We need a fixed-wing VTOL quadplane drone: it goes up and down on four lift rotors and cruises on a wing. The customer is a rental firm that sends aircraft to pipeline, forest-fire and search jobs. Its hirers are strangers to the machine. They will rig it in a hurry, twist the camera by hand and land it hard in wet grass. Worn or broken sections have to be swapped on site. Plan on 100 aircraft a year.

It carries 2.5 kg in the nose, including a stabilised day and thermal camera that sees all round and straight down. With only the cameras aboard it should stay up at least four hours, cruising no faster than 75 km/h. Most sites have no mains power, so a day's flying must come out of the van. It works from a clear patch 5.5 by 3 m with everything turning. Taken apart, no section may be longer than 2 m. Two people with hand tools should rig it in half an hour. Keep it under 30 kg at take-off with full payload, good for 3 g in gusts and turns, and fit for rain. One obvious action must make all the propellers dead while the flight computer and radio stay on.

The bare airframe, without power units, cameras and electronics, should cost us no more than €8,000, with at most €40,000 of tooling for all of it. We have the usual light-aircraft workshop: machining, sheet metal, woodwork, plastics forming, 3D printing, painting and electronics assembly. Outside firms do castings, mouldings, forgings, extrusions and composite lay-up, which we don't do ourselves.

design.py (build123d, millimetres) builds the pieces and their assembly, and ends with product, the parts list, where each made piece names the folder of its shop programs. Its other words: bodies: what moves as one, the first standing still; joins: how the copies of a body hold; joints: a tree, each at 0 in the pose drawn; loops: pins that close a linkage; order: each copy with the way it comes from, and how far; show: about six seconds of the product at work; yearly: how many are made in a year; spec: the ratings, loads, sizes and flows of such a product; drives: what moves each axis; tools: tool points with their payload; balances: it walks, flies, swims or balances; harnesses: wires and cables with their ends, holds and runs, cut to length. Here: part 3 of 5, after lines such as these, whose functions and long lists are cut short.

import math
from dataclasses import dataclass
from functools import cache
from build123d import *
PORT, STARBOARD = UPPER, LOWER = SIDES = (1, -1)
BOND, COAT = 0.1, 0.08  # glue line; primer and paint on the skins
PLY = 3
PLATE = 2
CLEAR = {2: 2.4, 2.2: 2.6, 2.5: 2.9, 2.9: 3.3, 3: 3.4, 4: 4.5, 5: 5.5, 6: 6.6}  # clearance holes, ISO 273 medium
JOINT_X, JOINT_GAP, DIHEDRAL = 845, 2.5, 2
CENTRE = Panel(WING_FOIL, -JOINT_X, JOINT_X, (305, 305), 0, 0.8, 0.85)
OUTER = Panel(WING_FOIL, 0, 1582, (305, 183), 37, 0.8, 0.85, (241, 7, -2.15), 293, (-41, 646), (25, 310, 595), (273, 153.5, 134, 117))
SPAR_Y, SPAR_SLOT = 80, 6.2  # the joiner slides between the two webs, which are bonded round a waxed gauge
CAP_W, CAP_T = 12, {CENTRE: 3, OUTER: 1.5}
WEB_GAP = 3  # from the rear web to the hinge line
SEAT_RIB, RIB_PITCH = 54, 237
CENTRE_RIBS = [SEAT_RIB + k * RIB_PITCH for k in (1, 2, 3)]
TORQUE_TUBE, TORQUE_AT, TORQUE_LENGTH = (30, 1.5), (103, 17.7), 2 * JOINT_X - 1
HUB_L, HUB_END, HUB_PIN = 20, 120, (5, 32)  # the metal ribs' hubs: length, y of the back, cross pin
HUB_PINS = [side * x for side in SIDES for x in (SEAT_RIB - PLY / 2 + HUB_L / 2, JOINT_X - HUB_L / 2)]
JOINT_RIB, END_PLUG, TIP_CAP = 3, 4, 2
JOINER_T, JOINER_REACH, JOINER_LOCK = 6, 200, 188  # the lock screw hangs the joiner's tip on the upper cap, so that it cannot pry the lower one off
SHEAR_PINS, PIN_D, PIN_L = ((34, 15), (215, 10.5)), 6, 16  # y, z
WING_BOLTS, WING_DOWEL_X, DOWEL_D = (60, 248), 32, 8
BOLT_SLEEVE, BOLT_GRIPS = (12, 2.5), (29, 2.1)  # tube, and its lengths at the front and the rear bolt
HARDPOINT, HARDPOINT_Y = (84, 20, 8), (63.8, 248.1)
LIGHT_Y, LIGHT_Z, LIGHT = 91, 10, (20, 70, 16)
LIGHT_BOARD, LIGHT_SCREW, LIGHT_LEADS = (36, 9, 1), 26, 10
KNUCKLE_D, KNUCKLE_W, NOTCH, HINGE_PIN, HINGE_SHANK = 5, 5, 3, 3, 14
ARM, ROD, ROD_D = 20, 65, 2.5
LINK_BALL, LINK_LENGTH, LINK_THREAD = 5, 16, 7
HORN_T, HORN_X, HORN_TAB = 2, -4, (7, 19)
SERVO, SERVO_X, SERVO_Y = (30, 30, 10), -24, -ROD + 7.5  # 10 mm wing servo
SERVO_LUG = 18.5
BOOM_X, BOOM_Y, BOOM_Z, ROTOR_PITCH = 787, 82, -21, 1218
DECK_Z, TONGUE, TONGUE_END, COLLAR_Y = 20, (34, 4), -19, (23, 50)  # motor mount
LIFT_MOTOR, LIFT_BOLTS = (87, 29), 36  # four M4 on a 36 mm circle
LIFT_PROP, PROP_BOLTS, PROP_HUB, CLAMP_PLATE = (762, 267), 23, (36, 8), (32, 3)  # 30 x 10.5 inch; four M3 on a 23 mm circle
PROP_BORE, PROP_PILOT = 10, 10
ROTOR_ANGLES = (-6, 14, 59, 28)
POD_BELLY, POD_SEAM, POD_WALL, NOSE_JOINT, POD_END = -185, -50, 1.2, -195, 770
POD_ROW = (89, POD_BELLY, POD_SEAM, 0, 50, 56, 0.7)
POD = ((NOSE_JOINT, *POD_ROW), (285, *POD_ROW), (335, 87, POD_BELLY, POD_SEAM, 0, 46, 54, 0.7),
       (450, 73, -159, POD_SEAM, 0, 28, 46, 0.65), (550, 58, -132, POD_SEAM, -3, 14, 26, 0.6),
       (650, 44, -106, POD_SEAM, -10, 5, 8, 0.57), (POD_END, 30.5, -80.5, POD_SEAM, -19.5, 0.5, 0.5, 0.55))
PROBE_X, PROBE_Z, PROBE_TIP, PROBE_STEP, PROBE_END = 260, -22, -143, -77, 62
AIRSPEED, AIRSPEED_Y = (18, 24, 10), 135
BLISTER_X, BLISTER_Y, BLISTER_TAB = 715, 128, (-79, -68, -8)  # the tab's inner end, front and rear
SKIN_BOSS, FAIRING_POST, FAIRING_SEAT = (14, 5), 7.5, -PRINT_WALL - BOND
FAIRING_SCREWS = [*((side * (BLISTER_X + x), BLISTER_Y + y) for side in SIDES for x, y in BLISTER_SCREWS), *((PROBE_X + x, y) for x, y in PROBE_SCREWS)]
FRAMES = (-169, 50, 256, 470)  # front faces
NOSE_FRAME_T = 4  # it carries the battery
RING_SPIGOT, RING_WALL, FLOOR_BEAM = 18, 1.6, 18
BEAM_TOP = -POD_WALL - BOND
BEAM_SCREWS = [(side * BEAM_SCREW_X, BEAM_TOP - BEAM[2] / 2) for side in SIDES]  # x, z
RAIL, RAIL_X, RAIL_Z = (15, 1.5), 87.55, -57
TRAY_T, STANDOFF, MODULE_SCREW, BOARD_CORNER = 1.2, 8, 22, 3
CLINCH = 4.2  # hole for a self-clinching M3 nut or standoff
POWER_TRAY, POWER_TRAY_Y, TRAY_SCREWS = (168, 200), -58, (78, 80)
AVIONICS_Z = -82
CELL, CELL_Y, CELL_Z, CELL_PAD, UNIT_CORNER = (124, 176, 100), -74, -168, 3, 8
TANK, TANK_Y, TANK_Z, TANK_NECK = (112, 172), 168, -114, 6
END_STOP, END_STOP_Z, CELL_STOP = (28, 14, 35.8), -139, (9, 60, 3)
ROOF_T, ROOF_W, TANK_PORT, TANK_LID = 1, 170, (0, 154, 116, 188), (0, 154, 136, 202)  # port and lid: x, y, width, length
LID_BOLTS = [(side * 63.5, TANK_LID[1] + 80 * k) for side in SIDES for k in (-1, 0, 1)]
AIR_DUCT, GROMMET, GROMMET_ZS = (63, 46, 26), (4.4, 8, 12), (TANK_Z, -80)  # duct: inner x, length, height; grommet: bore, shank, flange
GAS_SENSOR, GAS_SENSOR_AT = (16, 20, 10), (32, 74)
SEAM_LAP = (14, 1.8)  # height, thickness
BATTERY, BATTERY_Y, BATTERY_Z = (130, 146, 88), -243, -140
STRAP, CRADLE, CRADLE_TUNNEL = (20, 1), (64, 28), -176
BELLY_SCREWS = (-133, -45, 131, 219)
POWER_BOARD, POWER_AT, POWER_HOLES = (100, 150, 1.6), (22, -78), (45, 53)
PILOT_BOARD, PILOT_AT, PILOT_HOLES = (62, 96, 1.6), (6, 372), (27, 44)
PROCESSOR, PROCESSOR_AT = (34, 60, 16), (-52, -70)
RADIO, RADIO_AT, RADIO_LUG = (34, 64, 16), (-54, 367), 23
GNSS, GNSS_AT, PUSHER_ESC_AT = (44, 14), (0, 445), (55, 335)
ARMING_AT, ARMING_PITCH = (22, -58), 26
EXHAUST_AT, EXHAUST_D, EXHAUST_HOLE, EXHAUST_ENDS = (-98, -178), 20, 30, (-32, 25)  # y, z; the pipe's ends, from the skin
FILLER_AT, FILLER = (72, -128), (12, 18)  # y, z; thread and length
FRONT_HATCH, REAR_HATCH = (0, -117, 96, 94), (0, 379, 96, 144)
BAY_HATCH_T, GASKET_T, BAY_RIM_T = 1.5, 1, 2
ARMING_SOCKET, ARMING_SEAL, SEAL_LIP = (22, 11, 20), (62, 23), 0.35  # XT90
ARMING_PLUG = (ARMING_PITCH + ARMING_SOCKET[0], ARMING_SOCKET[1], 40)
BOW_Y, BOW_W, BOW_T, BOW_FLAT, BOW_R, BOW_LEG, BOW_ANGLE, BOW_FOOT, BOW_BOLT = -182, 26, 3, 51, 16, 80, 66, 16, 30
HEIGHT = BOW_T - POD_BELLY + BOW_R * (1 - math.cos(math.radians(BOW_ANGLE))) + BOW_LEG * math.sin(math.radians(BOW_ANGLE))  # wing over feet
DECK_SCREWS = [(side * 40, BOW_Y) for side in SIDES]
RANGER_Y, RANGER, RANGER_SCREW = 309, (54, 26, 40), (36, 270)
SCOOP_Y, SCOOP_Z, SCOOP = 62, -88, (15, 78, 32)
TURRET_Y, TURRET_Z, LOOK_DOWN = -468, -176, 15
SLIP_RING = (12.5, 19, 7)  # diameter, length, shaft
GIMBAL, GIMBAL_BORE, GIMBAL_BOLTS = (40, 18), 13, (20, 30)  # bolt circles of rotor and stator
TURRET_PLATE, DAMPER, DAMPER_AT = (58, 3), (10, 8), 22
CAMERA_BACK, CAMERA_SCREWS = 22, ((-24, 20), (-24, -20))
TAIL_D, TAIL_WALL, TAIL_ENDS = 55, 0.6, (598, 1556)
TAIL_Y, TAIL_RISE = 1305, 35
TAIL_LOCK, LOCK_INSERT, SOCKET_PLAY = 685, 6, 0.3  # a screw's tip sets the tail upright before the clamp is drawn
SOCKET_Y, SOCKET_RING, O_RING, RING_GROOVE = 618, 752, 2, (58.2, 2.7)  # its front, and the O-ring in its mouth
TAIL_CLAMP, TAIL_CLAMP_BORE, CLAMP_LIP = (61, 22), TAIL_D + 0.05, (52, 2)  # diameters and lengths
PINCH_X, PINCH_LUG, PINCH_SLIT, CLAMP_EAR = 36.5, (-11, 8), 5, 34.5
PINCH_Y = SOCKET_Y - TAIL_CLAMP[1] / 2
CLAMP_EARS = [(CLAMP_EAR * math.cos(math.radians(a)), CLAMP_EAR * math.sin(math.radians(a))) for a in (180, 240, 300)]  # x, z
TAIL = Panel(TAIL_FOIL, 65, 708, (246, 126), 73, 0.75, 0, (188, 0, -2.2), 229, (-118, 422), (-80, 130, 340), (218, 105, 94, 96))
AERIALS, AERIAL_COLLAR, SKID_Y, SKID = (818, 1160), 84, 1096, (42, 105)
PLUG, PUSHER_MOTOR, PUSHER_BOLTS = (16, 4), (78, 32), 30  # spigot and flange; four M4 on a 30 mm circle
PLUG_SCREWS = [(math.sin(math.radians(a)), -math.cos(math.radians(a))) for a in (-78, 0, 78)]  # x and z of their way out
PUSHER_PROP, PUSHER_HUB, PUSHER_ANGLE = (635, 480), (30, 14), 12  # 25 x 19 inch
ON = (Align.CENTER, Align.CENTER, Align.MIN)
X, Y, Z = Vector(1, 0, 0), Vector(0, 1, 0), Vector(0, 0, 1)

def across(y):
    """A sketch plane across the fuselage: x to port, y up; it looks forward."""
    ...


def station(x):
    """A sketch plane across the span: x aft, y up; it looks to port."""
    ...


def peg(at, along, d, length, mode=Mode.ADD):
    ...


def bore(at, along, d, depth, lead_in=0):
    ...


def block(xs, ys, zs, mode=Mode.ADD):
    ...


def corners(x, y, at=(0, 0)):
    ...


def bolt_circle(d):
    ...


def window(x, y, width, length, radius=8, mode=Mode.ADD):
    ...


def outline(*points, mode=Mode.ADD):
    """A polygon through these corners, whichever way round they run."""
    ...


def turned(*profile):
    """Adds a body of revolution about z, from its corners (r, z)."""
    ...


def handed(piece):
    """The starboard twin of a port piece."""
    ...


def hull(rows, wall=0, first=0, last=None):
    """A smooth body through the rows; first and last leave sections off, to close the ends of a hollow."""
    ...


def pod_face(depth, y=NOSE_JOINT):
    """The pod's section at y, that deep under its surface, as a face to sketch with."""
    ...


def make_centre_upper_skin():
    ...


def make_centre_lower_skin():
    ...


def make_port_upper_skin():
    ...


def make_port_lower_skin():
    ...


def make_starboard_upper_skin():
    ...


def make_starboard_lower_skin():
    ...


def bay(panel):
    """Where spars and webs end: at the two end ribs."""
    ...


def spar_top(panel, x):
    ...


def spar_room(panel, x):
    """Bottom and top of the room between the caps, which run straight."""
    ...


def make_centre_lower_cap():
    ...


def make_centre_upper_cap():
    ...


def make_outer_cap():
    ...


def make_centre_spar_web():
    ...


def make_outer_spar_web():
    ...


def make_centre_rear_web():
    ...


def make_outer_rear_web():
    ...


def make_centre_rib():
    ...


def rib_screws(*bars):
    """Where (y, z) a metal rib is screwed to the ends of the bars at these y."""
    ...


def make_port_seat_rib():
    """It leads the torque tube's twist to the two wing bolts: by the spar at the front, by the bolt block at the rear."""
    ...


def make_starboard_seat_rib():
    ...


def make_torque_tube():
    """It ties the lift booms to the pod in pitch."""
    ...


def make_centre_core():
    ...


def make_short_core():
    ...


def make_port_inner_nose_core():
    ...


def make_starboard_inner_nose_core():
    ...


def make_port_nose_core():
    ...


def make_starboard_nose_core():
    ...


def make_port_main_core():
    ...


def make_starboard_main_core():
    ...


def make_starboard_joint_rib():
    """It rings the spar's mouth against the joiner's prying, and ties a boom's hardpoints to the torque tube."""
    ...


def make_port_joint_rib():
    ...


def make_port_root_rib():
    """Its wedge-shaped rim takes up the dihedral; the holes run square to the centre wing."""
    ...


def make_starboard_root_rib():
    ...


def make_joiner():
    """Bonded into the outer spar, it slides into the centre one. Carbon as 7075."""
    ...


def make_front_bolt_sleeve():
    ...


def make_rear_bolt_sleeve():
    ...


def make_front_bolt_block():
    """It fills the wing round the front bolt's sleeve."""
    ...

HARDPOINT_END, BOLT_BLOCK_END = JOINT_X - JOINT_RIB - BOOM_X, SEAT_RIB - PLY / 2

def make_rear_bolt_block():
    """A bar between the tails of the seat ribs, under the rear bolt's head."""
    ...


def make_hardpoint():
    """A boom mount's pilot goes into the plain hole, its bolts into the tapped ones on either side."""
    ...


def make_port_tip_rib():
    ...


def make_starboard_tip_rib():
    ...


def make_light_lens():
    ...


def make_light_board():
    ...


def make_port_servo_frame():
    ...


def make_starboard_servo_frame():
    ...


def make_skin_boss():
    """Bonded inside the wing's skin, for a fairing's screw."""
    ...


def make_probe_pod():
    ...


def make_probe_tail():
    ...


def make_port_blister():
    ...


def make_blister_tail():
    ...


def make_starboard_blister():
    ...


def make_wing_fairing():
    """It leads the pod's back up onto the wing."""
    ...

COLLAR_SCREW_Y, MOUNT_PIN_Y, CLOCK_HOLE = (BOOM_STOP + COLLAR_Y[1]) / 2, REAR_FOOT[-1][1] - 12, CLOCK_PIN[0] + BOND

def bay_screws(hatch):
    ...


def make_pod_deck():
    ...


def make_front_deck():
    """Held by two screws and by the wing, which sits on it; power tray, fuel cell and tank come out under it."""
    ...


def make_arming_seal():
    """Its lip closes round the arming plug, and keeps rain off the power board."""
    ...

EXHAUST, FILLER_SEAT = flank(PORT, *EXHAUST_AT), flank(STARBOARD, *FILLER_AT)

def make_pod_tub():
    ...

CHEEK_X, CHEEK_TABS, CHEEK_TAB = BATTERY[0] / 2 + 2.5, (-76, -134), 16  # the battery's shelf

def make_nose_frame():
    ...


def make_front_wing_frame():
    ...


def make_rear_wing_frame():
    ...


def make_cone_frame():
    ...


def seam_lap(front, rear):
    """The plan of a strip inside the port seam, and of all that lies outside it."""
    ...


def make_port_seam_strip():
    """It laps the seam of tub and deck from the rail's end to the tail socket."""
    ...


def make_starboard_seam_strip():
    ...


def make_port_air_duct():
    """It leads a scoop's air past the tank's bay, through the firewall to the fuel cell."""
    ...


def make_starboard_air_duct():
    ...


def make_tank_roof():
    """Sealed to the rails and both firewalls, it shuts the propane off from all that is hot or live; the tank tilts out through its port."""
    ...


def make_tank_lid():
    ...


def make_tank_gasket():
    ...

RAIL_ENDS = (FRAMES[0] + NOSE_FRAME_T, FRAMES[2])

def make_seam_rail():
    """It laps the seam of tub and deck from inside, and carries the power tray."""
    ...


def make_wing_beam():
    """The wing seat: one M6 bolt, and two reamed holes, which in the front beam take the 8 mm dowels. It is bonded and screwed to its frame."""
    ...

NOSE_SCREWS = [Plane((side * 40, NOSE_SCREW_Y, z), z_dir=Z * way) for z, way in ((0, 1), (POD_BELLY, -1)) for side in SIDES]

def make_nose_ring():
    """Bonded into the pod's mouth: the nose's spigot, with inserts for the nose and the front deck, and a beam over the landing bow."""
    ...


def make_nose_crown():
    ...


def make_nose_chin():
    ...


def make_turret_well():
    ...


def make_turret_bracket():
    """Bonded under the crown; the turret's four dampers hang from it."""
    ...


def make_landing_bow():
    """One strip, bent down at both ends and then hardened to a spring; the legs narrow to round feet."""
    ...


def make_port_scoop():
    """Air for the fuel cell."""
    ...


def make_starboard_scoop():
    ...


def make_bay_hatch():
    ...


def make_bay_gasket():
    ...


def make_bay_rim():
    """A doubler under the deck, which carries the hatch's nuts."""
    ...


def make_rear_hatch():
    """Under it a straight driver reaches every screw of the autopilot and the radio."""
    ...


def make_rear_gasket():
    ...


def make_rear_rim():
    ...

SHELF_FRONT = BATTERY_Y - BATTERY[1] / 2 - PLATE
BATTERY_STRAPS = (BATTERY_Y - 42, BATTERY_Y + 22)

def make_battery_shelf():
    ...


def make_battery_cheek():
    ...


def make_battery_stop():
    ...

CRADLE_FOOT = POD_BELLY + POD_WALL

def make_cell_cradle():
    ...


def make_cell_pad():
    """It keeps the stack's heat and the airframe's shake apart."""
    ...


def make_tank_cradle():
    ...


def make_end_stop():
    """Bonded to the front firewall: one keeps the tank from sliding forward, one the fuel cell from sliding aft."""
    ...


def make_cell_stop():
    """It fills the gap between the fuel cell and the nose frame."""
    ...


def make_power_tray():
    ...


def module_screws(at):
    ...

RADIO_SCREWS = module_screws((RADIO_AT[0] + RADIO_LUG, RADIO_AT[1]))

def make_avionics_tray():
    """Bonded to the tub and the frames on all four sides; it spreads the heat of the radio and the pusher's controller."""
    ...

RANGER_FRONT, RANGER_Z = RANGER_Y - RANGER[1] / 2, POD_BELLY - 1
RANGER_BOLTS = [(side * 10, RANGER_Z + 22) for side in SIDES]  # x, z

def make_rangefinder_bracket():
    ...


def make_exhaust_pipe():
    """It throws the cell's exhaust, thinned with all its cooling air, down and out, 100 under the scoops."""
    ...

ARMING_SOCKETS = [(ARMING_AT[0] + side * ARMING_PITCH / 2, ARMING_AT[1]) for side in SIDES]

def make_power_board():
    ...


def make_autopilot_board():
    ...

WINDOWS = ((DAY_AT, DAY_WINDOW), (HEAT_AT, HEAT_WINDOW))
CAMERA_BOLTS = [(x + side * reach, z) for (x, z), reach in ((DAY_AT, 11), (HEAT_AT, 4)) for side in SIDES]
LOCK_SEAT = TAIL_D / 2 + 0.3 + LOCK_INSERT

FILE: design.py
def make_tail_socket():
    """A tube with a flanged bulkhead, a collar at its mouth and two strips that lap the seam, all bonded into the pod's cone."""
    laps = Pos(0, 0, -POD_SEAM) * seam_lap(SOCKET_Y, POD_END - 1)
    with BuildPart() as socket:
        peg((0, SOCKET_Y, 0), Y, 160, 14)
        for y in (SOCKET_Y + 2.5, SOCKET_Y + 14):
            with BuildSketch(across(y)):
                add(pod_face(POD_WALL + BOND + RING_WALL, y))
        loft(ruled=True, mode=Mode.SUBTRACT)
        extrude(laps, SEAM_LAP[0] / 2, both=True)
        extrude(laps.mirror(Plane.YZ), SEAM_LAP[0] / 2, both=True)
        peg((0, SOCKET_Y, 0), Y, TAIL_D + 3, POD_END - SOCKET_Y - 1)
        peg((0, SOCKET_RING - 12, 0), Y, 160, POD_END - SOCKET_RING + 11)
        peg((0, TAIL_LOCK, 0), Z, 11, LOCK_SEAT)
        for x, z in CLAMP_EARS:
            peg((x, SOCKET_Y, z), Y, 12, LOCK_INSERT + 3)
        add(Pos(0, 0, -POD_SEAM) * hull(POD, POD_WALL + BOND), mode=Mode.INTERSECT)
        bore((0, POD_END - 1, 0), -Y, TAIL_D + SOCKET_PLAY, POD_END - SOCKET_Y, 0.6)
        bore((0, SOCKET_RING - RING_GROOVE[1] / 2, 0), Y, *RING_GROOVE)
        bore((0, TAIL_LOCK, 0), Z, 5, 50)
        for x, z in CLAMP_EARS:
            bore((x, SOCKET_Y, z), Y, 5, LOCK_INSERT + 3)
    return socket.part


def clamp_plan():
    with BuildSketch() as plan:
        Circle(TAIL_CLAMP[0] / 2)
        window(PINCH_X - 5, sum(PINCH_LUG) / 2, 20, PINCH_LUG[1] - PINCH_LUG[0], 1)
        for x, z in CLAMP_EARS:
            SlotCenterPoint((0.8 * x, 0.8 * z), (x, z), 10)
        fillet([v for v in plan.vertices() if abs(Vector(v).length - TAIL_CLAMP[0] / 2) < 0.01], 4.2)
    return plan.sketch


def make_tail_clamp():
    """A slit ring with a stop, screwed to the socket. 1.6 N m on its pinch screw hold the boom against 50 N m of twist."""
    with BuildPart() as clamp:
        extrude(across(0) * clamp_plan(), TAIL_CLAMP[1])
        bore((0, 0, 0), -Y, TAIL_CLAMP_BORE, TAIL_CLAMP[1] - CLAMP_LIP[1], 0.5)
        bore((0, 0, 0), -Y, CLAMP_LIP[0], TAIL_CLAMP[1])
        block((0, 50), (-30, 0), (-PINCH_SLIT / 2, PINCH_SLIT / 2), Mode.SUBTRACT)
        bore((PINCH_X, PINCH_Y - SOCKET_Y, 0), Z, CLEAR[4], PINCH_LUG[1])
        bore((PINCH_X, PINCH_Y - SOCKET_Y, 0), -Z, 4, -PINCH_LUG[0])
        for x, z in CLAMP_EARS:
            bore((x, 0, z), -Y, CLEAR[4], TAIL_CLAMP[1])
    return clamp.part


AERIAL_SEAT = -TAIL_D / 2 - 3


def make_aerial_collar():
    with BuildPart() as collar:
        peg((0, -AERIAL_COLLAR / 2, 0), Y, TAIL_D + 2.2, AERIAL_COLLAR)
        with BuildSketch(Plane.YZ):
            window(0, -TAIL_D / 2, AERIAL_COLLAR, TAIL_D, 24)
        extrude(amount=TAIL_D, both=True, mode=Mode.INTERSECT)
        with BuildSketch(Plane.XY.offset(AERIAL_SEAT)):
            Ellipse(11, AERIAL_COLLAR / 2 - 3)
        extrude(amount=10)
        bore((0, -AERIAL_COLLAR / 2, 0), Y, TAIL_D + 2 * BOND, AERIAL_COLLAR)
        bore((0, 0, 0), -Z, 10.2, 50)
    return collar.part


def make_tail_skid():
    """A collar with a raked blade, the third point that the aircraft stands on; it keeps the pusher, parked level, off the ground."""
    width, reach = SKID
    with BuildPart() as skid:
        with BuildSketch(Plane.YZ) as blade:
            outline((-width / 2, -TAIL_D / 2), (width / 2, -TAIL_D / 2), (width / 2 + 8, -TAIL_D / 2 - reach), (width / 2 - 10, -TAIL_D / 2 - reach))
            fillet(blade.vertices().group_by(Axis.Y)[0], 6)
        extrude(amount=4, both=True)
        peg((0, -width / 2, 0), Y, TAIL_D + 5, width)
        with BuildSketch(across(0)):
            outline((-TAIL_D / 3, -TAIL_D / 3), (TAIL_D / 3, -TAIL_D / 3), (0, -TAIL_D))
        extrude(amount=width / 2 - 6, both=True)
        bore((0, -width / 2, 0), Y, TAIL_D + 3 * BOND, 2 * width, 0.5)
        bore((0, 0, 0), Z, CLOCK_HOLE, TAIL_D)
    return skid.part


PLUG_PLAY = 0.6  # outlasts the scatter of the drawn tube's bore; the screws draw its thin wall onto the plug
PLUG_D, PLUG_HOLLOW, PLUG_LEADS = TAIL_D - 2 * TAIL_WALL - PLUG_PLAY, 45, 18


def make_boom_plug():
    """Three screws hold it in the tail boom, and it comes out with the motor; z runs forward from the motor's seat."""
    spigot, flange = PLUG
    end = spigot + flange
    with BuildPart() as plug:
        turned((PLUG_LEADS / 2, 0), (TAIL_D / 2, 0), (TAIL_D / 2, flange), (PLUG_D / 2, flange), (PLUG_D / 2, end - 0.5),
               (PLUG_D / 2 - 0.5, end), (PLUG_HOLLOW / 2, end), (PLUG_HOLLOW / 2, flange - 1), (PLUG_LEADS / 2, flange - 1))
        for x, y in bolt_circle(PUSHER_BOLTS):
            bore((x, y, 0), Z, CLEAR[4], flange)
        for x, y in PLUG_SCREWS:
            bore((0, 0, flange + spigot / 2), (x, y, 0), 3, TAIL_D)
    return plug.part


def make_pusher_hub():
    """A spacer on the motor's pilot, with a pilot of its own for the propeller."""
    r, length, pilot = PUSHER_HUB[0] / 2, PUSHER_HUB[1], PROP_BORE / 2 - 0.025
    with BuildPart() as hub:
        turned((PROP_BORE / 2, 0), (r, 0), (r, length), (pilot, length), (pilot, length + PROP_PILOT - 0.5),
               (pilot - 0.5, length + PROP_PILOT), (0, length + PROP_PILOT), (0, PROP_PILOT + 2), (PROP_BORE / 2, PROP_PILOT + 2))
        for x, y in bolt_circle(PROP_BOLTS):
            bore((x, y, 0), Z, CLEAR[3], length)
    return hub.part


# ---------------------------------------------------------------- bought parts and units

HEADS = {"ISO4762": {2: (3.8, 2), 2.5: (4.5, 2.5), 3: (5.5, 3), 4: (7, 4), 6: (10, 6)},
         "ISO7380": {2.5: (4.7, 1.4), 3: (5.7, 1.65), 4: (7.6, 2.2), 5: (9.5, 2.75), 6: (10.5, 3.3)},
         "TAPPING": {2.2: (4.2, 1.8), 2.5: (4.8, 2.1), 2.9: (5.5, 2.4)}, "ISO10642": {3: (6.7, 1.85)}}


@cache
def screw(name):
    standard, size = name.split()
    d, length = map(float, size.lstrip("M").split("x"))
    r, h = HEADS[standard][d][0] / 2, HEADS[standard][d][1]
    crown = ((r, h),) if standard == "ISO4762" else ((r, h / 4), (r / 2, h))
    head = ((d / 2, -h), (r, 0), (0, 0)) if standard == "ISO10642" else ((d / 2, 0), (r, 0), *crown, (0, h))
    with BuildPart() as piece:
        turned((0, -length), (d / 2, -length), *head)
    return piece.part


@cache
def ring(outside, inside, low, high):
    with BuildPart() as piece:
        turned((inside / 2, low), (outside / 2, low), (outside / 2, high), (inside / 2, high))
    return piece.part


def make_lock_nut():
    with BuildPart() as nut:
        with BuildSketch():
            RegularPolygon(3.5, 6, major_radius=False)
        extrude(amount=3.2)
        peg((0, 0, 0), Z, 6.4, 5)
        bore((0, 0, 0), Z, 4, 5)
    return nut.part


def make_jam_nut():
    with BuildPart() as nut:
        with BuildSketch():
            RegularPolygon(ROD_D, 6, major_radius=False)
        extrude(amount=2)
        bore((0, 0, 0), Z, ROD_D, 2)
    return nut.part


@cache
def make_clinch_nut():
    with BuildPart() as nut:
        turned((1.5, -0.9), (CLINCH / 2, -0.9), (CLINCH / 2, 0), (3.15, 0), (3.15, 1.5), (1.5, 1.5))
    return nut.part


def tapped(d, points, along, depth):
    pitch = {2: 0.4, 2.5: 0.45, 3: 0.5, 4: 0.7, 5: 0.8, 6: 1}[d]
    return [{"male": False, "d": d, "pitch": pitch, "from": list(p), "to": list(Vector(p) + along * depth)} for p in points]


def tap_holes(threads):
    for thread in threads:
        way = Vector(thread["to"]) - Vector(thread["from"])
        bore(thread["from"], way, thread["d"], way.length)


STATOR_FOOT = 8


def stator_threads(circle):
    return tapped(4, [(x, y, 0) for x, y in bolt_circle(circle)], Z, 7)


def bell_threads(motor):
    return tapped(3, [(x, y, motor[1]) for x, y in bolt_circle(PROP_BOLTS)], -Z, 7)


def stator(motor, circle):
    """Foot, wound core of 36 teeth, and the hub with the two ball bearings."""
    r, top = motor[0] / 2, motor[1] - 8
    with BuildPart() as piece:
        turned((6, 2), (0, 2), (0, 0), (r - 12, 0), (r - 12, STATOR_FOOT), (r - 5, STATOR_FOOT + 1), (r - 5, top), (6, top))
        with Locations((0, 0, STATOR_FOOT + 1)), PolarLocations(r - 8, 36):
            Box(12, 1.2, top, align=ON, mode=Mode.SUBTRACT)
        tap_holes(stator_threads(circle))
    return piece.part


def bell(motor):
    """Magnet ring, spoked top, shaft, and the propeller's pilot."""
    r, top, pilot = motor[0] / 2, motor[1], PROP_BORE / 2 - 0.025
    with BuildPart() as piece:
        turned((0, 2.05), (5.97, 2.05), (5.97, top - 7), (16, top - 7), (16, top - 5), (r - 4.4, top - 5), (r - 4.4, STATOR_FOOT), (r, STATOR_FOOT),
               (r, top - 4), (r - 2, top - 2), (19, top), (pilot, top), (pilot, top + PROP_PILOT), (0, top + PROP_PILOT))
        with Locations((0, 0, top - 6)), PolarLocations((r + 15) / 2, 8):
            Cylinder((r - 27) / 2, 8, align=ON, mode=Mode.SUBTRACT)
        tap_holes(bell_threads(motor))
    return piece.part


BLADE = ((0.035, 0.065, 0.28), (0.1, 0.07, 0.24), (0.22, 0.125, 0.12), (0.36, 0.155, 0.09), (0.52, 0.145, 0.08), (0.68, 0.12, 0.08),
         (0.82, 0.092, 0.08), (0.93, 0.064, 0.08), (1, 0.026, 0.12))  # radius and chord, in tip radii; thickness, in chords


@cache
def propeller(size, width, steepest):
    """Two twisted blades that pull toward +z when they turn left-handed about it."""
    tip, hub = size[0] / 2, PROP_HUB[1]
    with BuildPart() as blade:
        for radius, chord, thick in BLADE:
            twist = min(math.degrees(math.atan(size[1] / (math.tau * radius * tip))), steepest * min(1, (radius - BLADE[0][0]) * 5))
            with BuildSketch(station(radius * tip)):
                with Locations((0, hub / 2)):
                    Ellipse(width * chord * tip / 2, width * chord * thick * tip / 2, rotation=-twist)
        loft()
    with BuildPart() as piece:
        peg((0, 0, 0), Z, PROP_HUB[0], hub)
        with PolarLocations(0, 2):
            add(blade.part)
        bore((0, 0, 0), Z, PROP_BORE, hub)
        for x, y in bolt_circle(PROP_BOLTS):
            bore((x, y, 0), Z, 3.2, hub)
    return piece.part


def make_clockwise_propeller():
    return propeller(LIFT_PROP, 1, 21)


def make_anticlockwise_propeller():
    return handed(make_clockwise_propeller())


def make_pusher_propeller():
    return handed(propeller(PUSHER_PROP, 1.05, 34))


def module(size, threads=()):
    with BuildPart() as piece:
        with BuildSketch():
            RectangleRounded(*size[:2], 2)
        extrude(amount=size[2])
        tap_holes(threads)
    return piece.part


MODULE_THREADS = tapped(3, [(0, end * MODULE_SCREW, 0) for end in SIDES], Z, 6)
RADIO_FOOT = 3

def make_radio():
    with BuildPart() as radio:
        add(module(RADIO))
        for x, y in module_screws((RADIO_LUG, 0)):
            block((0, x + 4), (y - 5, y + 5), (0, RADIO_FOOT))
            bore((x, y, 0), Z, CLEAR[3], RADIO_FOOT)
    return radio.part


def make_servo_case():
    """Its origin is on the output's axis, x along it."""
    with BuildPart() as case:
        with Locations((SERVO_X, SERVO_Y + ROD)):
            Box(*SERVO)
            Box(10, 2 * SERVO_LUG + 6, 2)
        bore((SERVO_X + SERVO[0] / 2, 0, 0), -X, 6.06, 8)
        for side in SIDES:
            bore((SERVO_X, SERVO_Y + ROD + side * SERVO_LUG, -1), Z, CLEAR[2], 2)
    return case.part


ARM_THREAD = tapped(2, [(HORN_X + HORN_T / 2, 0, -ARM)], -X, HORN_T)


def make_servo_arm():
    """The 25-tooth, 6 mm output with its arm."""
    with BuildPart() as arm:
        with BuildSketch(station(HORN_X)):
            with Locations((0, -ARM / 2)):
                SlotCenterToCenter(ARM, 7, rotation=90)
        extrude(amount=HORN_T / 2, both=True)
        peg((HORN_X, 0, 0), -X, 6, 12.95)
        tap_holes(ARM_THREAD)
    return arm.part


def make_link_ball():
    with BuildPart() as piece:
        Sphere(LINK_BALL / 2)
        Cylinder(1.6, 2 * LINK_HALF)
        bore((0, 0, -LINK_HALF), Z, 2.05, 2 * LINK_HALF)
    return piece.part


LINK_HALF = -HORN_X - HORN_T / 2
SOCKET_THREAD = tapped(ROD_D, [(0, LINK_LENGTH, 0)], -Y, LINK_THREAD + 2)


def make_link_socket():
    with BuildPart() as piece:
        Cylinder(4, 2.6, rotation=(0, 90, 0))
        peg((0, 3, 0), Y, 4.4, LINK_LENGTH - 3)
        Sphere(LINK_BALL / 2 + 0.03, rotation=(0, 90, 0), mode=Mode.SUBTRACT)
        tap_holes(SOCKET_THREAD)
    return piece.part


def make_hinge_fork():
    with BuildPart() as fork:
        peg((-KNUCKLE_W / 2, 0, 0), X, KNUCKLE_D, KNUCKLE_W)
        block((-KNUCKLE_W / 2, KNUCKLE_W / 2), (-WEB_GAP, 0), (-1.5, 1.5))
        peg((0, -WEB_GAP, 0), -Y, HINGE_PIN, HINGE_SHANK - WEB_GAP)
        bore((-1, 0, 0), X, KNUCKLE_D + 0.2, 2)
        peg((-1, 0, 0), X, 1.5, 2)
    return fork.part


def make_hinge_eye():
    with BuildPart() as eye:
        peg((-0.95, 0, 0), X, KNUCKLE_D, 1.9)
        block((-0.95, 0.95), (0, 4), (-1.1, 1.1))
        peg((0, NOTCH, 0), Y, HINGE_PIN, HINGE_SHANK - NOTCH)
        bore((-1, 0, 0), X, 1.56, 2)
    return eye.part


GIMBAL_SPLIT = 8
ROTOR_THREADS = tapped(2.5, [(x, y, 0) for x, y in bolt_circle(GIMBAL_BOLTS[0])], Z, 6)
STATOR_THREADS = tapped(2.5, [(x, y, GIMBAL[1]) for x, y in bolt_circle(GIMBAL_BOLTS[1])], -Z, 6)


def make_gimbal_rotor():
    r, hollow = GIMBAL[0] / 2, GIMBAL_BORE / 2
    with BuildPart() as rotor:
        turned((hollow, 0), (r, 0), (r, GIMBAL_SPLIT), (hollow + 1, GIMBAL_SPLIT), (hollow + 1, GIMBAL[1] - 2), (hollow, GIMBAL[1] - 2))
        tap_holes(ROTOR_THREADS)
    return rotor.part


def make_gimbal_stator():
    r, hollow, low, step = GIMBAL[0] / 2, GIMBAL_BORE / 2, GIMBAL_SPLIT + 0.4, GIMBAL[1] - 1.95
    with BuildPart() as piece:
        turned((hollow + 1.03, low), (r, low), (r, GIMBAL[1]), (hollow, GIMBAL[1]), (hollow, step), (hollow + 1.03, step))
        tap_holes(STATOR_THREADS)
    return piece.part


def make_slip_ring_case():
    d, length, shaft = SLIP_RING
    with BuildPart() as case:
        turned((0, 2), (11, 2), (11, 0), (d / 2, 0), (d / 2, -length), (shaft / 2 + 0.03, -length), (shaft / 2 + 0.03, -4), (0, -4))
    return case.part


DAMPER_THREADS = [*tapped(3, [(0, 0, DAMPER[1])], -Z, 4), {**tapped(3, [(0, 0, 0)], -Z, 4)[0], "male": True}]


def make_damper():
    with BuildPart() as damper:
        peg((0, 0, 0), Z, *DAMPER)
        peg((0, 0, 0), -Z, 3, 4)
        tap_holes(DAMPER_THREADS[:1])
    return damper.part


def camera_threads(k):
    return tapped(2.5, [(x, CAMERA_BACK, z) for x, z in CAMERA_BOLTS[2 * k:2 * k + 2]], -Y, 5)


def camera(k, width, height, length):
    (x, z), (d, seat) = WINDOWS[k]
    with BuildPart() as piece:
        block((x - width / 2, x + width / 2), (CAMERA_BACK - length, CAMERA_BACK), (z - height / 2, z + height / 2))
        peg((x, 0, z), -Y, min(d - 4, width - 2), -seat - 3)
        tap_holes(camera_threads(k))
    return piece.part


RANGER_THREADS = tapped(3, [(x, -RANGER[1] / 2, z - RANGER_Z) for x, z in RANGER_BOLTS], Y, 6)


def make_rangefinder():
    with BuildPart() as piece:
        with BuildSketch():
            RectangleRounded(*RANGER[:2], 10)
        extrude(amount=RANGER[2])
        for side in SIDES:
            bore((side * 13, 0, 0), Z, 20, 2)
        tap_holes(RANGER_THREADS)
    return piece.part


def make_fuel_cell():
    """Stack, reformer and blower in an insulated case; the blower draws at the back, and its air leaves with the exhaust."""
    with BuildPart() as cell:
        with BuildSketch(across(0)):
            RectangleRounded(CELL[0], CELL[2], UNIT_CORNER, align=(Align.CENTER, Align.MIN))
        extrude(amount=CELL[1] / 2, both=True)
        peg((-24, CELL[1] / 2, 36), Y, 48, 6)
        bore((-24, CELL[1] / 2, 36), Y, 42, 6)
        bore(EXHAUST.offset(EXHAUST_ENDS[0]).origin - (0, CELL_Y, CELL_Z + CELL_PAD), EXHAUST.z_dir, EXHAUST_D + BOND, 30)
    return cell.part


VALVE_AT, VALVE = (0, TANK_Y - TANK[1] / 2, TANK_Z), (24, 22)
VALVE_THREAD = {"d": 10, "pitch": 1, "from": [0, 0, 0], "to": [0, 0, -8]}


def make_propane_tank():
    """z runs forward from its neck's face."""
    with BuildPart() as tank:
        peg((0, 0, -TANK_NECK), -Z, TANK[0], TANK[1] - TANK_NECK)
        fillet(tank.edges().filter_by(GeomType.CIRCLE), 22)
        peg((0, 0, 0), -Z, 20, 8)
        bore((0, 0, 0), -Z, 10, 10)
    return tank.part


def make_fuel_valve():
    with BuildPart() as valve:
        peg((0, 0, 0), Z, *VALVE)
        peg((0, 0, 0), -Z, 10, 8)
    return valve.part


FILLER_THREAD = {"male": True, "d": FILLER[0], "pitch": 1, "from": [0, 0, 0], "to": [0, 0, -FILLER[1]]}


def make_filler():
    """z runs outward from the skin."""
    with BuildPart() as filler:
        turned((0, -FILLER[1]), (FILLER[0] / 2, -FILLER[1]), (FILLER[0] / 2, 0), (9, 0), (9, 1), (7, 2.5), (0, 2.5))
    return filler.part


def make_filler_nut():
    with BuildPart() as nut:
        with BuildSketch():
            RegularPolygon(9, 6, major_radius=False)
            Circle(FILLER[0] / 2, mode=Mode.SUBTRACT)
        extrude(amount=6)
    return nut.part


def make_firewall_grommet():
    hole, groove, lip = (d / 2 for d in GROMMET)
    with BuildPart() as grommet:
        turned((hole, -1), (lip, -1), (lip, 0), (groove, 0), (groove, PLATE + 1), (hole, PLATE + 1))
    return grommet.part


def make_o_ring():
    with BuildPart() as piece:
        Torus((TAIL_D + O_RING) / 2, O_RING / 2)
    return piece.part


def make_battery():
    with BuildPart() as battery:
        with BuildSketch(across(0)):
            RectangleRounded(BATTERY[0], BATTERY[2], UNIT_CORNER, align=(Align.CENTER, Align.MIN))
        extrude(amount=BATTERY[1] / 2, both=True)
    return battery.part


def strap(*rounds):
    """Webbing drawn taut over these circles (x, z, radius) and their twins to starboard, from the bottom up."""
    rounds = [*rounds, *((-x, z, r) for x, z, r in rounds[::-1] if x)]
    normals = []
    for (ax, az, ar), (bx, bz, br) in zip(rounds, rounds[1:] + rounds[:1]):
        normals.append(math.atan2(bz - az, bx - ax) - math.acos((ar - br) / math.hypot(bx - ax, bz - az)))
    with BuildPart() as piece:
        with BuildSketch(across(0)):
            for more, mode in ((STRAP[1], Mode.ADD), (0, Mode.SUBTRACT)):
                with BuildLine():
                    arcs = []
                    for (x, z, r), a, b in zip(rounds, normals[-1:] + normals, normals):
                        turns = (a, a + (b - a) % math.tau / 2, b)
                        arcs.append(ThreePointArc(*((x + (r + more) * math.cos(t), z + (r + more) * math.sin(t)) for t in turns)))
                    for a, b in zip(arcs, arcs[1:] + arcs[:1]):
                        Line(a @ 1, b @ 0)
                make_face(mode=mode)
        extrude(amount=STRAP[0] / 2, both=True)
    return piece.part


def make_cell_strap():
    x, low = CELL[0] / 2 - UNIT_CORNER, CELL_Z + CELL_PAD
    return strap((CRADLE[0] / 2, CRADLE_TUNNEL, 0.02), (x, low + UNIT_CORNER, UNIT_CORNER), (x, low + CELL[2] - UNIT_CORNER, UNIT_CORNER))


def make_tank_strap():
    return strap((CRADLE[0] / 2, CRADLE_TUNNEL, 0.02), (0, TANK_Z, TANK[0] / 2))


def make_battery_strap():
    return strap((BATTERY[0] / 2, BATTERY_Z - PLATE, 0.02), (BATTERY[0] / 2 - UNIT_CORNER, BATTERY_Z + BATTERY[2] - UNIT_CORNER, UNIT_CORNER))


def make_pitot_tube():
    """z runs aft from its tip."""
    step, end = PROBE_STEP - PROBE_TIP, PROBE_END - PROBE_TIP
    with BuildPart() as tube:
        turned((1, 0), (2, 0), (3, 5), (3, step), (5, step + 6), (5, end), (0, end), (0, 20), (1, 20))
    return tube.part


def make_arming_socket():
    with BuildPart() as socket:
        add(module(ARMING_SOCKET))
        block((-9.5, 9.5), (-4, 4), (ARMING_SOCKET[2] - 10, ARMING_SOCKET[2]), Mode.SUBTRACT)
    return socket.part


def make_arming_plug():
    with BuildPart() as plug:
        add(module(ARMING_PLUG))
        for x in (side * ARMING_PITCH / 2 for side in SIDES):
            block((x - 9.5, x + 9.5), (-4, 4), (-10, 0))
        bore((0, -10, 33), Y, 6, 20)
    return plug.part


def make_blade_aerial():
    with BuildPart() as aerial:
        for z, y, half in ((0, 0, (9, 36)), (-36, 14, (4, 18))):
            with BuildSketch(Plane.XY.offset(z)):
                with Locations((0, y)):
                    Ellipse(*half)
        loft()
        peg((0, 0, 0), Z, 10, 3)
    return aerial.part


# ---------------------------------------------------------------- where things stand

AIR = Pos(0, 0, HEIGHT)
JOINTS = [AIR * Pos(side * JOINT_X, 0) for side in SIDES]
WINGS = [AIR * Pos(side * (JOINT_X + JOINT_GAP), 0) * Rot(0, -side * DIHEDRAL, 0) for side in SIDES]
TAIL_AXIS = AIR * Pos(0, 0, POD_SEAM)
TAILS = [TAIL_AXIS * Pos(0, TAIL_Y) * Rot(0, -side * TAIL_RISE, 0) for side in SIDES]
WING_SIDES, TAIL_SIDES = list(zip(WINGS, SIDES)), list(zip(TAILS, SIDES))
SURFACES = [(OUTER, f, side) for f, side in WING_SIDES] + [(TAIL, f, side) for f, side in TAIL_SIDES]
HINGES = [(panel, f * panel.hinge_frame(side), side) for panel, f, side in SURFACES]
BOOMS = [AIR * Pos(side * BOOM_X, 0) for side in SIDES]
BOOM_SIDES = list(zip(BOOMS, SIDES))
ROTORS = [f * Pos(0, BOOM_Y, BOOM_Z) * Rot(0, 0, turn) * Pos(0, -ROTOR_PITCH / 2) for f in BOOMS for turn in (0, 180)]
BELLS = [f * Pos(0, 0, DECK_Z) * Rot(0, 0, angle) for f, angle in zip(ROTORS, ROTOR_ANGLES)]
PUSHER = TAIL_AXIS * Pos(0, TAIL_ENDS[1] + PLUG[1]) * Rot(-90, 0, 0)
PUSHER_BELL = PUSHER * Rot(0, 0, PUSHER_ANGLE)
HUBS = [f * Pos(0, 0, LIFT_MOTOR[1]) for f in BELLS] + [PUSHER_BELL * Pos(0, 0, PUSHER_MOTOR[1] + PUSHER_HUB[1])]
TURRET = AIR * Pos(0, TURRET_Y, TURRET_Z)
BALL = TURRET * Rot(LOOK_DOWN, 0, 0)
TRAY_Z, PILOT_TRAY_Z = RAIL_Z + RAIL[1], AVIONICS_Z - TRAY_T  # undersides
GASKET_SQUEEZED = 0.85 * GASKET_T
ROOF_TOP = TRAY_Z + BOND + ROOF_T
BAYS = [AIR * Pos(*hatch[:2]) for hatch in (FRONT_HATCH, REAR_HATCH)]


def toward(at, way):
    """A place at that point, with its z along way."""
    return Location(Plane(at, x_dir=Y if abs(Vector(way).X) > 0.9 else X, z_dir=way))


def flipped(side):
    return Rot(0, 90 - 90 * side, 0)


def swung(side):
    return Rot(0, 0, 90 - 90 * side)


def cap_place(panel, side, face):
    a, b = bay(panel)
    inner, outer = (spar_room(panel, x)[face > 0] - CAP_T[panel] * (face < 0) for x in (a, b))
    return Pos(side * (a + b) / 2, SPAR_Y, (inner + outer) / 2) * Rot(0, side * math.degrees(math.atan2(inner - outer, b - a)), 0)


LIGHTS = [f * toward((side * (OUTER.end + TIP_CAP), LIGHT_Y, LIGHT_Z), X * side) for f, side in WING_SIDES]
REAR_WEB = Pos(0, -WEB_GAP - PLY / 2)
SPAR_WEBS = [Pos(0, SPAR_Y + end * (SPAR_SLOT + PLY) / 2) for end in SIDES]
LINKS = ((-ROD, 1), (0, -1))  # y of each ball, and the way its socket points

# Every machine screw carries a nylon locking patch (DIN 267-28); liquid thread lockers would craze the polycarbonate.
SCREWS = {"Joiner screw": "ISO7380 M3x10", "Front wing bolt": "ISO7380 M6x40", "Rear wing bolt": "ISO7380 M6x20", "Beam screw": "ISO7380 M3x8",
          "Hatch screw": "TAPPING 2.2x6.5", "Servo screw": "TAPPING 2.2x6.5", "Lens screw": "TAPPING 2.2x9.5", "Link screw": "ISO4762 M2x8",
          "Boom bolt": "ISO7380 M5x16", "Clamp screw": "ISO4762 M4x20", "Collar screw": "ISO4762 M4x16", "Motor screw": "ISO4762 M4x10",
          "Cap screw": "ISO4762 M3x6", "Lid screw": "TAPPING 2.2x6.5", "Propeller screw": "ISO4762 M3x16",
          "Nose screw": "ISO7380 M4x8", "Bow screw": "ISO7380 M4x12", "Belly screw": "TAPPING 2.5x6.5", "Bay screw": "ISO7380 M3x8",
          "Tray screw": "ISO7380 M3x5", "Board screw": "ISO7380 M3x6", "Module screw": "ISO7380 M3x5", "Rangefinder screw": "ISO7380 M3x8",
          "Gimbal screw": "ISO4762 M2.5x8", "Camera screw": "ISO7380 M2.5x6", "Camera plate screw": "TAPPING 2.9x9.5",
          "Face screw": "TAPPING 2.2x6.5", "Axle screw": "ISO4762 M2x5", "Cover screw": "ISO4762 M2x6", "Damper screw": "ISO4762 M3x6",
          "Tail lock screw": "ISO7380 M4x8", "Tail spar screw": "TAPPING 2.2x9.5", "Pusher motor screw": "ISO4762 M4x8",
          "Pusher hub screw": "ISO4762 M3x30", "Fairing screw": "TAPPING 2.2x6.5", "Deck screw": "ISO7380 M4x8", "Radio screw": "ISO4762 M3x8",
          "Plug screw": "ISO7380 M3x5", "Joint rib screw": "ISO10642 M3x10", "Seat rib screw": "ISO7380 M3x10", "Cross screw": "ISO4762 M3x35",
          "Tank lid screw": "ISO7380 M3x6", "Tail clamp screw": "ISO4762 M4x30", "Pinch screw": "ISO4762 M4x20", "Autopilot screw": "ISO7380 M3x5"}


def screws(name, places):
    return [place * screw(SCREWS[name]) for place in places]


def copies(piece, places):
    return [place * piece for place in places]


if __name__ == "__main__":
    assembly = Compound(children=[
        AIR * make_pod_tub(),  # Pod tub-1
        AIR * make_pod_deck(),  # Pod deck-1
        AIR * make_front_deck(),  # Front deck-1
        AIR * Pos(*ARMING_AT, BEAM_TOP) * make_arming_seal(),  # Arming seal-1
        AIR * make_nose_chin(),  # Nose chin-1
        AIR * make_nose_crown(),  # Nose crown-1
        AIR * make_turret_well(),  # Turret well-1
        AIR * make_turret_bracket(),  # Turret bracket-1
        AIR * make_nose_ring(),  # Nose ring-1
        AIR * Pos(0, FRAMES[0]) * make_nose_frame(),  # Nose frame-1
        AIR * Pos(0, FRAMES[1]) * make_front_wing_frame(),  # Front wing frame-1
        AIR * Pos(0, FRAMES[2]) * make_rear_wing_frame(),  # Rear wing frame-1
        AIR * Pos(0, FRAMES[3]) * make_cone_frame(),  # Cone frame-1
        *copies(make_seam_rail(), [AIR * Pos(side * RAIL_X, sum(RAIL_ENDS) / 2, RAIL_Z) * swung(-side) for side in SIDES]),  # Seam rail
        AIR * make_port_seam_strip(),  # Port seam strip-1
        AIR * make_starboard_seam_strip(),  # Starboard seam strip-1
        *copies(make_wing_beam(), [AIR * Pos(0, y, BEAM_TOP) * swung(end) for y, end in zip(WING_BOLTS, SIDES)]),  # Wing beam
        *screws("Beam screw", [AIR * toward((x, y, z), out) for y, out in ((FRAMES[1], -Y), (FRAMES[2] + PLATE, Y)) for x, z in BEAM_SCREWS]),  # Beam screw
        *copies(ring(5, 4, -8, 0), [AIR * s.location * Pos(0, 0, BEAM_TOP) for s in NOSE_SCREWS]),  # Ring insert
        *copies(ring(5, 4, -8, 0), [AIR * toward((side * BOW_BOLT, BOW_Y, POD_BELLY - BEAM_TOP), -Z) for side in SIDES]),  # Ring insert
        *copies(ring(5, 4, -8, 0), [AIR * Pos(*p, BEAM_TOP) for p in DECK_SCREWS]),  # Ring insert
        *screws("Deck screw", [AIR * Pos(*p, BOND / 2) for p in DECK_SCREWS]),  # Deck screw
        *screws("Nose screw", [AIR * Pos(0, 0, -BOND / 2) * s.location * Pos(0, 0, BOND) for s in NOSE_SCREWS]),  # Nose screw
        AIR * Pos(0, BOW_Y, POD_BELLY) * make_landing_bow(),  # Landing bow-1
        *screws("Bow screw", [AIR * toward((side * BOW_BOLT, BOW_Y, POD_BELLY - BOW_T), -Z) for side in SIDES]),  # Bow screw
        AIR * Pos(POD_ROW[0], SCOOP_Y, SCOOP_Z) * make_port_scoop(),  # Port scoop-1
        AIR * Pos(-POD_ROW[0], SCOOP_Y, SCOOP_Z) * make_starboard_scoop(),  # Starboard scoop-1
        BAYS[0] * Pos(0, 0, BEAM_TOP - BAY_RIM_T) * make_bay_rim(),  # Bay rim-1
        BAYS[0] * make_bay_gasket(),  # Bay gasket-1
        BAYS[0] * Pos(0, 0, GASKET_SQUEEZED) * make_bay_hatch(),  # Bay hatch-1
        BAYS[1] * Pos(0, 0, BEAM_TOP - BAY_RIM_T) * make_rear_rim(),  # Rear rim-1
        BAYS[1] * make_rear_gasket(),  # Rear gasket-1
        BAYS[1] * Pos(0, 0, GASKET_SQUEEZED) * make_rear_hatch(),  # Rear hatch-1
        *screws("Bay screw", [AIR * Pos(*p, GASKET_SQUEEZED + BAY_HATCH_T) for h in (FRONT_HATCH, REAR_HATCH) for p in bay_screws(h)]),  # Bay screw
        AIR * Pos(0, 0, BATTERY_Z) * make_battery_shelf(),  # Battery shelf-1
        *copies(make_battery_cheek(), [AIR * Pos(side * CHEEK_X, 0) for side in SIDES]),  # Battery cheek
        AIR * Pos(0, SHELF_FRONT, BATTERY_Z) * make_battery_stop(),  # Battery stop-1
        AIR * Pos(0, BATTERY_Y, BATTERY_Z) * make_battery(),  # Battery-1
        *copies(make_battery_strap(), [AIR * Pos(0, y) for y in BATTERY_STRAPS]),  # Battery strap
        *copies(make_cell_cradle(), [AIR * Pos(0, y, CRADLE_FOOT) for y in BELLY_SCREWS[:2]]),  # Cell cradle
        *copies(make_cell_pad(), [AIR * Pos(0, y, CELL_Z) for y in BELLY_SCREWS[:2]]),  # Cell pad
        *copies(make_cell_strap(), [AIR * Pos(0, y) for y in BELLY_SCREWS[:2]]),  # Cell strap
        AIR * Pos(0, CELL_Y, CELL_Z + CELL_PAD) * make_fuel_cell(),  # Fuel cell-1
        *copies(make_cell_stop(), [AIR * toward((side * (CELL[0] - CELL_STOP[0]) / 2, FRAMES[0] + NOSE_FRAME_T, TANK_Z), Y) for side in SIDES]),  # Cell stop
        *copies(make_end_stop(), [AIR * toward((x, FRAMES[1] + PLATE * (end > 0), END_STOP_Z), Y * end) for x, end in ((0, 1), (30, -1))]),  # End stop
        AIR * EXHAUST.offset(EXHAUST_ENDS[0]).location * make_exhaust_pipe(),  # Exhaust pipe-1
        AIR * EXHAUST.location * ring(EXHAUST_HOLE, EXHAUST_D + BOND, -7, 2),  # Exhaust grommet-1
        AIR * make_port_air_duct(),  # Port air duct-1
        AIR * make_starboard_air_duct(),  # Starboard air duct-1
        *copies(make_firewall_grommet(), [AIR * toward((0, FRAMES[1] + PLATE, z), -Y) for z in GROMMET_ZS]),  # Firewall grommet
        *copies(make_tank_cradle(), [AIR * Pos(0, y, CRADLE_FOOT) for y in BELLY_SCREWS[2:]]),  # Tank cradle
        *copies(make_tank_strap(), [AIR * Pos(0, y) for y in BELLY_SCREWS[2:]]),  # Tank strap
        AIR * toward(VALVE_AT, -Y) * make_propane_tank(),  # Propane tank-1
        AIR * toward(VALVE_AT, -Y) * make_fuel_valve(),  # Fuel valve-1
        AIR * FILLER_SEAT.offset(BOND / 2).location * make_filler(),  # Filler-1
        AIR * FILLER_SEAT.offset(-POD_WALL - 2 * BOND - 6).location * make_filler_nut(),  # Filler nut-1
        AIR * Pos(*GAS_SENSOR_AT, CRADLE_FOOT + BOND) * module(GAS_SENSOR),  # Gas sensor-1
        AIR * Pos(0, 0, ROOF_TOP - ROOF_T) * make_tank_roof(),  # Tank roof-1
        AIR * Pos(0, 0, ROOF_TOP) * make_tank_gasket(),  # Tank gasket-1
        AIR * Pos(0, 0, ROOF_TOP + GASKET_SQUEEZED) * make_tank_lid(),  # Tank lid-1
        *screws("Tank lid screw", [AIR * Pos(*p, ROOF_TOP + GASKET_SQUEEZED + ROOF_T) for p in LID_BOLTS]),  # Tank lid screw
        *screws("Belly screw", [AIR * toward((0, y, POD_BELLY), -Z) for y in BELLY_SCREWS]),  # Belly screw
        *screws("Belly screw", [AIR * toward((side * RANGER_SCREW[0], RANGER_SCREW[1], POD_BELLY), -Z) for side in SIDES]),  # Belly screw
        AIR * Pos(0, 0, CRADLE_FOOT) * make_rangefinder_bracket(),  # Rangefinder bracket-1
        AIR * Pos(0, RANGER_Y, RANGER_Z) * make_rangefinder(),  # Rangefinder-1
        *screws("Rangefinder screw", [AIR * toward((x, RANGER_FRONT - 3, z), -Y) for x, z in RANGER_BOLTS]),  # Rangefinder screw
        AIR * Pos(0, 0, TRAY_Z) * make_power_tray(),  # Power tray-1
        *screws("Tray screw", [AIR * Pos(*p, TRAY_Z + TRAY_T) for p in corners(*TRAY_SCREWS, (0, POWER_TRAY_Y))]),  # Tray screw
        AIR * Pos(0, 0, AVIONICS_Z) * make_avionics_tray(),  # Avionics tray-1
        *copies(ring(CLINCH, 3, 0, STANDOFF), [AIR * Pos(*p, TRAY_Z) for p in corners(*POWER_HOLES, POWER_AT)]),  # Standoff
        *copies(make_damper(), [AIR * Pos(*p, AVIONICS_Z) for p in corners(*PILOT_HOLES, PILOT_AT)]),  # Gel mount
        AIR * Pos(*POWER_AT, TRAY_Z + STANDOFF) * make_power_board(),  # Power board-1
        AIR * Pos(*PILOT_AT, AVIONICS_Z + DAMPER[1]) * make_autopilot_board(),  # Autopilot board-1
        *screws("Board screw", [AIR * Pos(*p, TRAY_Z + STANDOFF + POWER_BOARD[2]) for p in corners(*POWER_HOLES, POWER_AT)]),  # Board screw
        *screws("Autopilot screw", [AIR * Pos(*p, AVIONICS_Z + DAMPER[1] + PILOT_BOARD[2]) for p in corners(*PILOT_HOLES, PILOT_AT)]),  # Autopilot screw
        *copies(make_arming_socket(), [AIR * Pos(*p, TRAY_Z + STANDOFF + POWER_BOARD[2]) for p in ARMING_SOCKETS]),  # Arming socket
        AIR * Pos(*ARMING_AT, TRAY_Z + STANDOFF + POWER_BOARD[2] + ARMING_SOCKET[2]) * make_arming_plug(),  # Arming plug-1
        AIR * Pos(*PROCESSOR_AT, TRAY_Z + TRAY_T) * module(PROCESSOR, MODULE_THREADS),  # Video processor-1
        AIR * Pos(*RADIO_AT, AVIONICS_Z) * make_radio(),  # Radio-1
        *screws("Module screw", [AIR * toward((*p, TRAY_Z), -Z) for p in module_screws(PROCESSOR_AT)]),  # Module screw
        *screws("Radio screw", [AIR * Pos(*p, AVIONICS_Z + RADIO_FOOT) for p in RADIO_SCREWS]),  # Radio screw
        *copies(make_clinch_nut(), [AIR * toward((*p, BEAM_TOP - BAY_RIM_T), -Z) for h in (FRONT_HATCH, REAR_HATCH) for p in bay_screws(h)]),  # Clinch nut
        *copies(make_clinch_nut(), [AIR * toward((*p, RAIL_Z), -Z) for p in corners(*TRAY_SCREWS, (0, POWER_TRAY_Y))]),  # Clinch nut
        *copies(make_clinch_nut(), [AIR * toward((*p, PILOT_TRAY_Z), -Z) for p in RADIO_SCREWS + corners(*PILOT_HOLES, PILOT_AT)]),  # Clinch nut
        *copies(make_clinch_nut(), [AIR * toward((*p, ROOF_TOP - ROOF_T), -Z) for p in LID_BOLTS]),  # Clinch nut
        AIR * Pos(*GNSS_AT, AVIONICS_Z) * ring(GNSS[0], 0, 0, GNSS[1]),  # Satellite receiver-1

        AIR * make_centre_lower_skin(),  # Centre lower skin-1
        AIR * make_centre_upper_skin(),  # Centre upper skin-1
        AIR * cap_place(CENTRE, PORT, LOWER) * make_centre_lower_cap(),  # Centre lower cap-1
        AIR * cap_place(CENTRE, PORT, UPPER) * make_centre_upper_cap(),  # Centre upper cap-1
        *copies(make_centre_spar_web(), [AIR * p for p in SPAR_WEBS]),  # Centre spar web
        *copies(make_centre_rear_web(), [AIR * CENTRE.hinge_frame() * REAR_WEB * swung(side) for side in SIDES]),  # Centre rear web
        *copies(make_centre_rib(), [AIR * Pos(side * x, 0) for side in SIDES for x in CENTRE_RIBS]),  # Centre rib
        JOINTS[0] * make_port_joint_rib(),  # Port joint rib-1
        JOINTS[1] * make_starboard_joint_rib(),  # Starboard joint rib-1
        AIR * Pos(BOLT_BLOCK_END, 0) * make_port_seat_rib(),  # Port seat rib-1
        AIR * Pos(-BOLT_BLOCK_END, 0) * make_starboard_seat_rib(),  # Starboard seat rib-1
        *screws("Joint rib screw", [AIR * toward((side * JOINT_X, *p), X * side) for side in SIDES for p in rib_screws(*HARDPOINT_Y)]),  # Joint rib screw
        *screws("Seat rib screw", [AIR * toward((side * (BOLT_BLOCK_END + JOINT_RIB), *p), X * side) for side in SIDES for p in rib_screws(WING_BOLTS[1])]),  # Seat rib screw
        AIR * Pos(0, *TORQUE_AT) * make_torque_tube(),  # Torque tube-1
        *copies(ring(HUB_PIN[0], 0, 0, HUB_PIN[1]), [AIR * Pos(x, TORQUE_AT[0], TORQUE_AT[1] - HUB_PIN[1] / 2) for x in HUB_PINS]),  # Hub pin
        *copies(make_centre_core(), [AIR * Pos(side * (x - RIB_PITCH / 2), 0) for side in SIDES for x in CENTRE_RIBS]),  # Centre core
        *copies(make_short_core(), [AIR * Pos(side * (CENTRE_RIBS[-1] + PLY / 2 + JOINT_X - JOINT_RIB) / 2, 0) for side in (*SIDES, 0)]),  # Short core
        AIR * make_port_inner_nose_core(),  # Port inner nose core-1
        AIR * make_starboard_inner_nose_core(),  # Starboard inner nose core-1
        AIR * make_front_bolt_block(),  # Front bolt block-1
        AIR * Pos(0, WING_BOLTS[1], CENTRE.skin) * make_rear_bolt_block(),  # Rear bolt block-1
        *copies(make_hardpoint(), [f * Pos(0, y, CENTRE.skin) * swung(side) for f, side in BOOM_SIDES for y in HARDPOINT_Y]),  # Hardpoint
        *copies(ring(DOWEL_D, 0, 0, 20), [AIR * Pos(side * WING_DOWEL_X, WING_BOLTS[0], -8) for side in SIDES]),  # Wing dowel
        AIR * Pos(0, WING_BOLTS[0], BEAM_TOP) * make_front_bolt_sleeve(),  # Front bolt sleeve-1
        AIR * Pos(0, WING_BOLTS[1], BEAM_TOP) * make_rear_bolt_sleeve(),  # Rear bolt sleeve-1
        *screws("Front wing bolt", [AIR * Pos(0, WING_BOLTS[0], BEAM_TOP + BOLT_GRIPS[0])]),  # Front wing bolt
        *screws("Rear wing bolt", [AIR * Pos(0, WING_BOLTS[1], CENTRE.skin + HARDPOINT[2])]),  # Rear wing bolt
        AIR * make_wing_fairing(),  # Wing fairing-1
        AIR * Pos(PROBE_X, 0) * make_probe_pod(),  # Probe pod-1
        AIR * Pos(PROBE_X, 0) * make_probe_tail(),  # Probe tail-1
        AIR * toward((PROBE_X, PROBE_TIP, PROBE_Z), Y) * make_pitot_tube(),  # Pitot tube-1
        AIR * Pos(PROBE_X, AIRSPEED_Y, PROBE_Z - AIRSPEED[2] / 2) * module(AIRSPEED),  # Airspeed sensor-1
        AIR * Pos(BLISTER_X, BLISTER_Y) * make_port_blister(),  # Port blister-1
        AIR * Pos(-BLISTER_X, BLISTER_Y) * make_starboard_blister(),  # Starboard blister-1
        *copies(make_blister_tail(), [AIR * Pos(side * BLISTER_X, BLISTER_Y) for side in SIDES]),  # Blister tail
        *copies(make_skin_boss(), [AIR * Pos(*p, CENTRE.skin) for p in FAIRING_SCREWS]),  # Skin boss
        *screws("Fairing screw", [AIR * toward((*p, FAIRING_SEAT), -Z) for p in FAIRING_SCREWS]),  # Fairing screw

        WINGS[0] * make_port_lower_skin(),  # Port lower skin-1
        WINGS[0] * make_port_upper_skin(),  # Port upper skin-1
        WINGS[1] * make_starboard_lower_skin(),  # Starboard lower skin-1
        WINGS[1] * make_starboard_upper_skin(),  # Starboard upper skin-1
        *copies(make_outer_cap(), [f * cap_place(OUTER, side, face) for f, side in WING_SIDES for face in (LOWER, UPPER)]),  # Outer cap
        *copies(make_outer_spar_web(), [f * p * swung(side) for f, side in WING_SIDES for p in SPAR_WEBS]),  # Outer spar web
        *copies(make_outer_rear_web(), [h * REAR_WEB * swung(side) for _, h, side in HINGES[:2]]),  # Outer rear web
        WINGS[0] * make_port_nose_core(),  # Port nose core-1
        WINGS[0] * make_port_main_core(),  # Port main core-1
        WINGS[1] * make_starboard_nose_core(),  # Starboard nose core-1
        WINGS[1] * make_starboard_main_core(),  # Starboard main core-1
        JOINTS[0] * make_port_root_rib(),  # Port root rib-1
        JOINTS[1] * make_starboard_root_rib(),  # Starboard root rib-1
        *copies(make_joiner(), [f * Pos(0, SPAR_Y) * swung(side) for f, side in zip(JOINTS, SIDES)]),  # Joiner
        *copies(ring(PIN_D, 0, 0, PIN_L), [f * toward((side * 6, y, z), -X * side) for f, side in zip(JOINTS, SIDES) for y, z in SHEAR_PINS]),  # Shear pin
        *screws("Joiner screw", [AIR * Pos(side * (JOINT_X - JOINER_LOCK), SPAR_Y, spar_top(CENTRE, 0)) for side in SIDES]),  # Joiner screw
        WINGS[0] * Pos(OUTER.end, 0) * make_port_tip_rib(),  # Port tip rib-1
        WINGS[1] * Pos(-OUTER.end, 0) * make_starboard_tip_rib(),  # Starboard tip rib-1
        LIGHTS[0] * make_light_lens(),  # Port light lens-1
        LIGHTS[1] * make_light_lens(),  # Starboard light lens-1
        *copies(make_light_board(), LIGHTS),  # Light board
        *screws("Lens screw", [f * Pos(end * LIGHT_SCREW, 0, 4) for f in LIGHTS for end in SIDES]),  # Lens screw
        WINGS[0] * make_port_servo_frame(),  # Port servo frame-1
        WINGS[1] * make_starboard_servo_frame(),  # Starboard servo frame-1
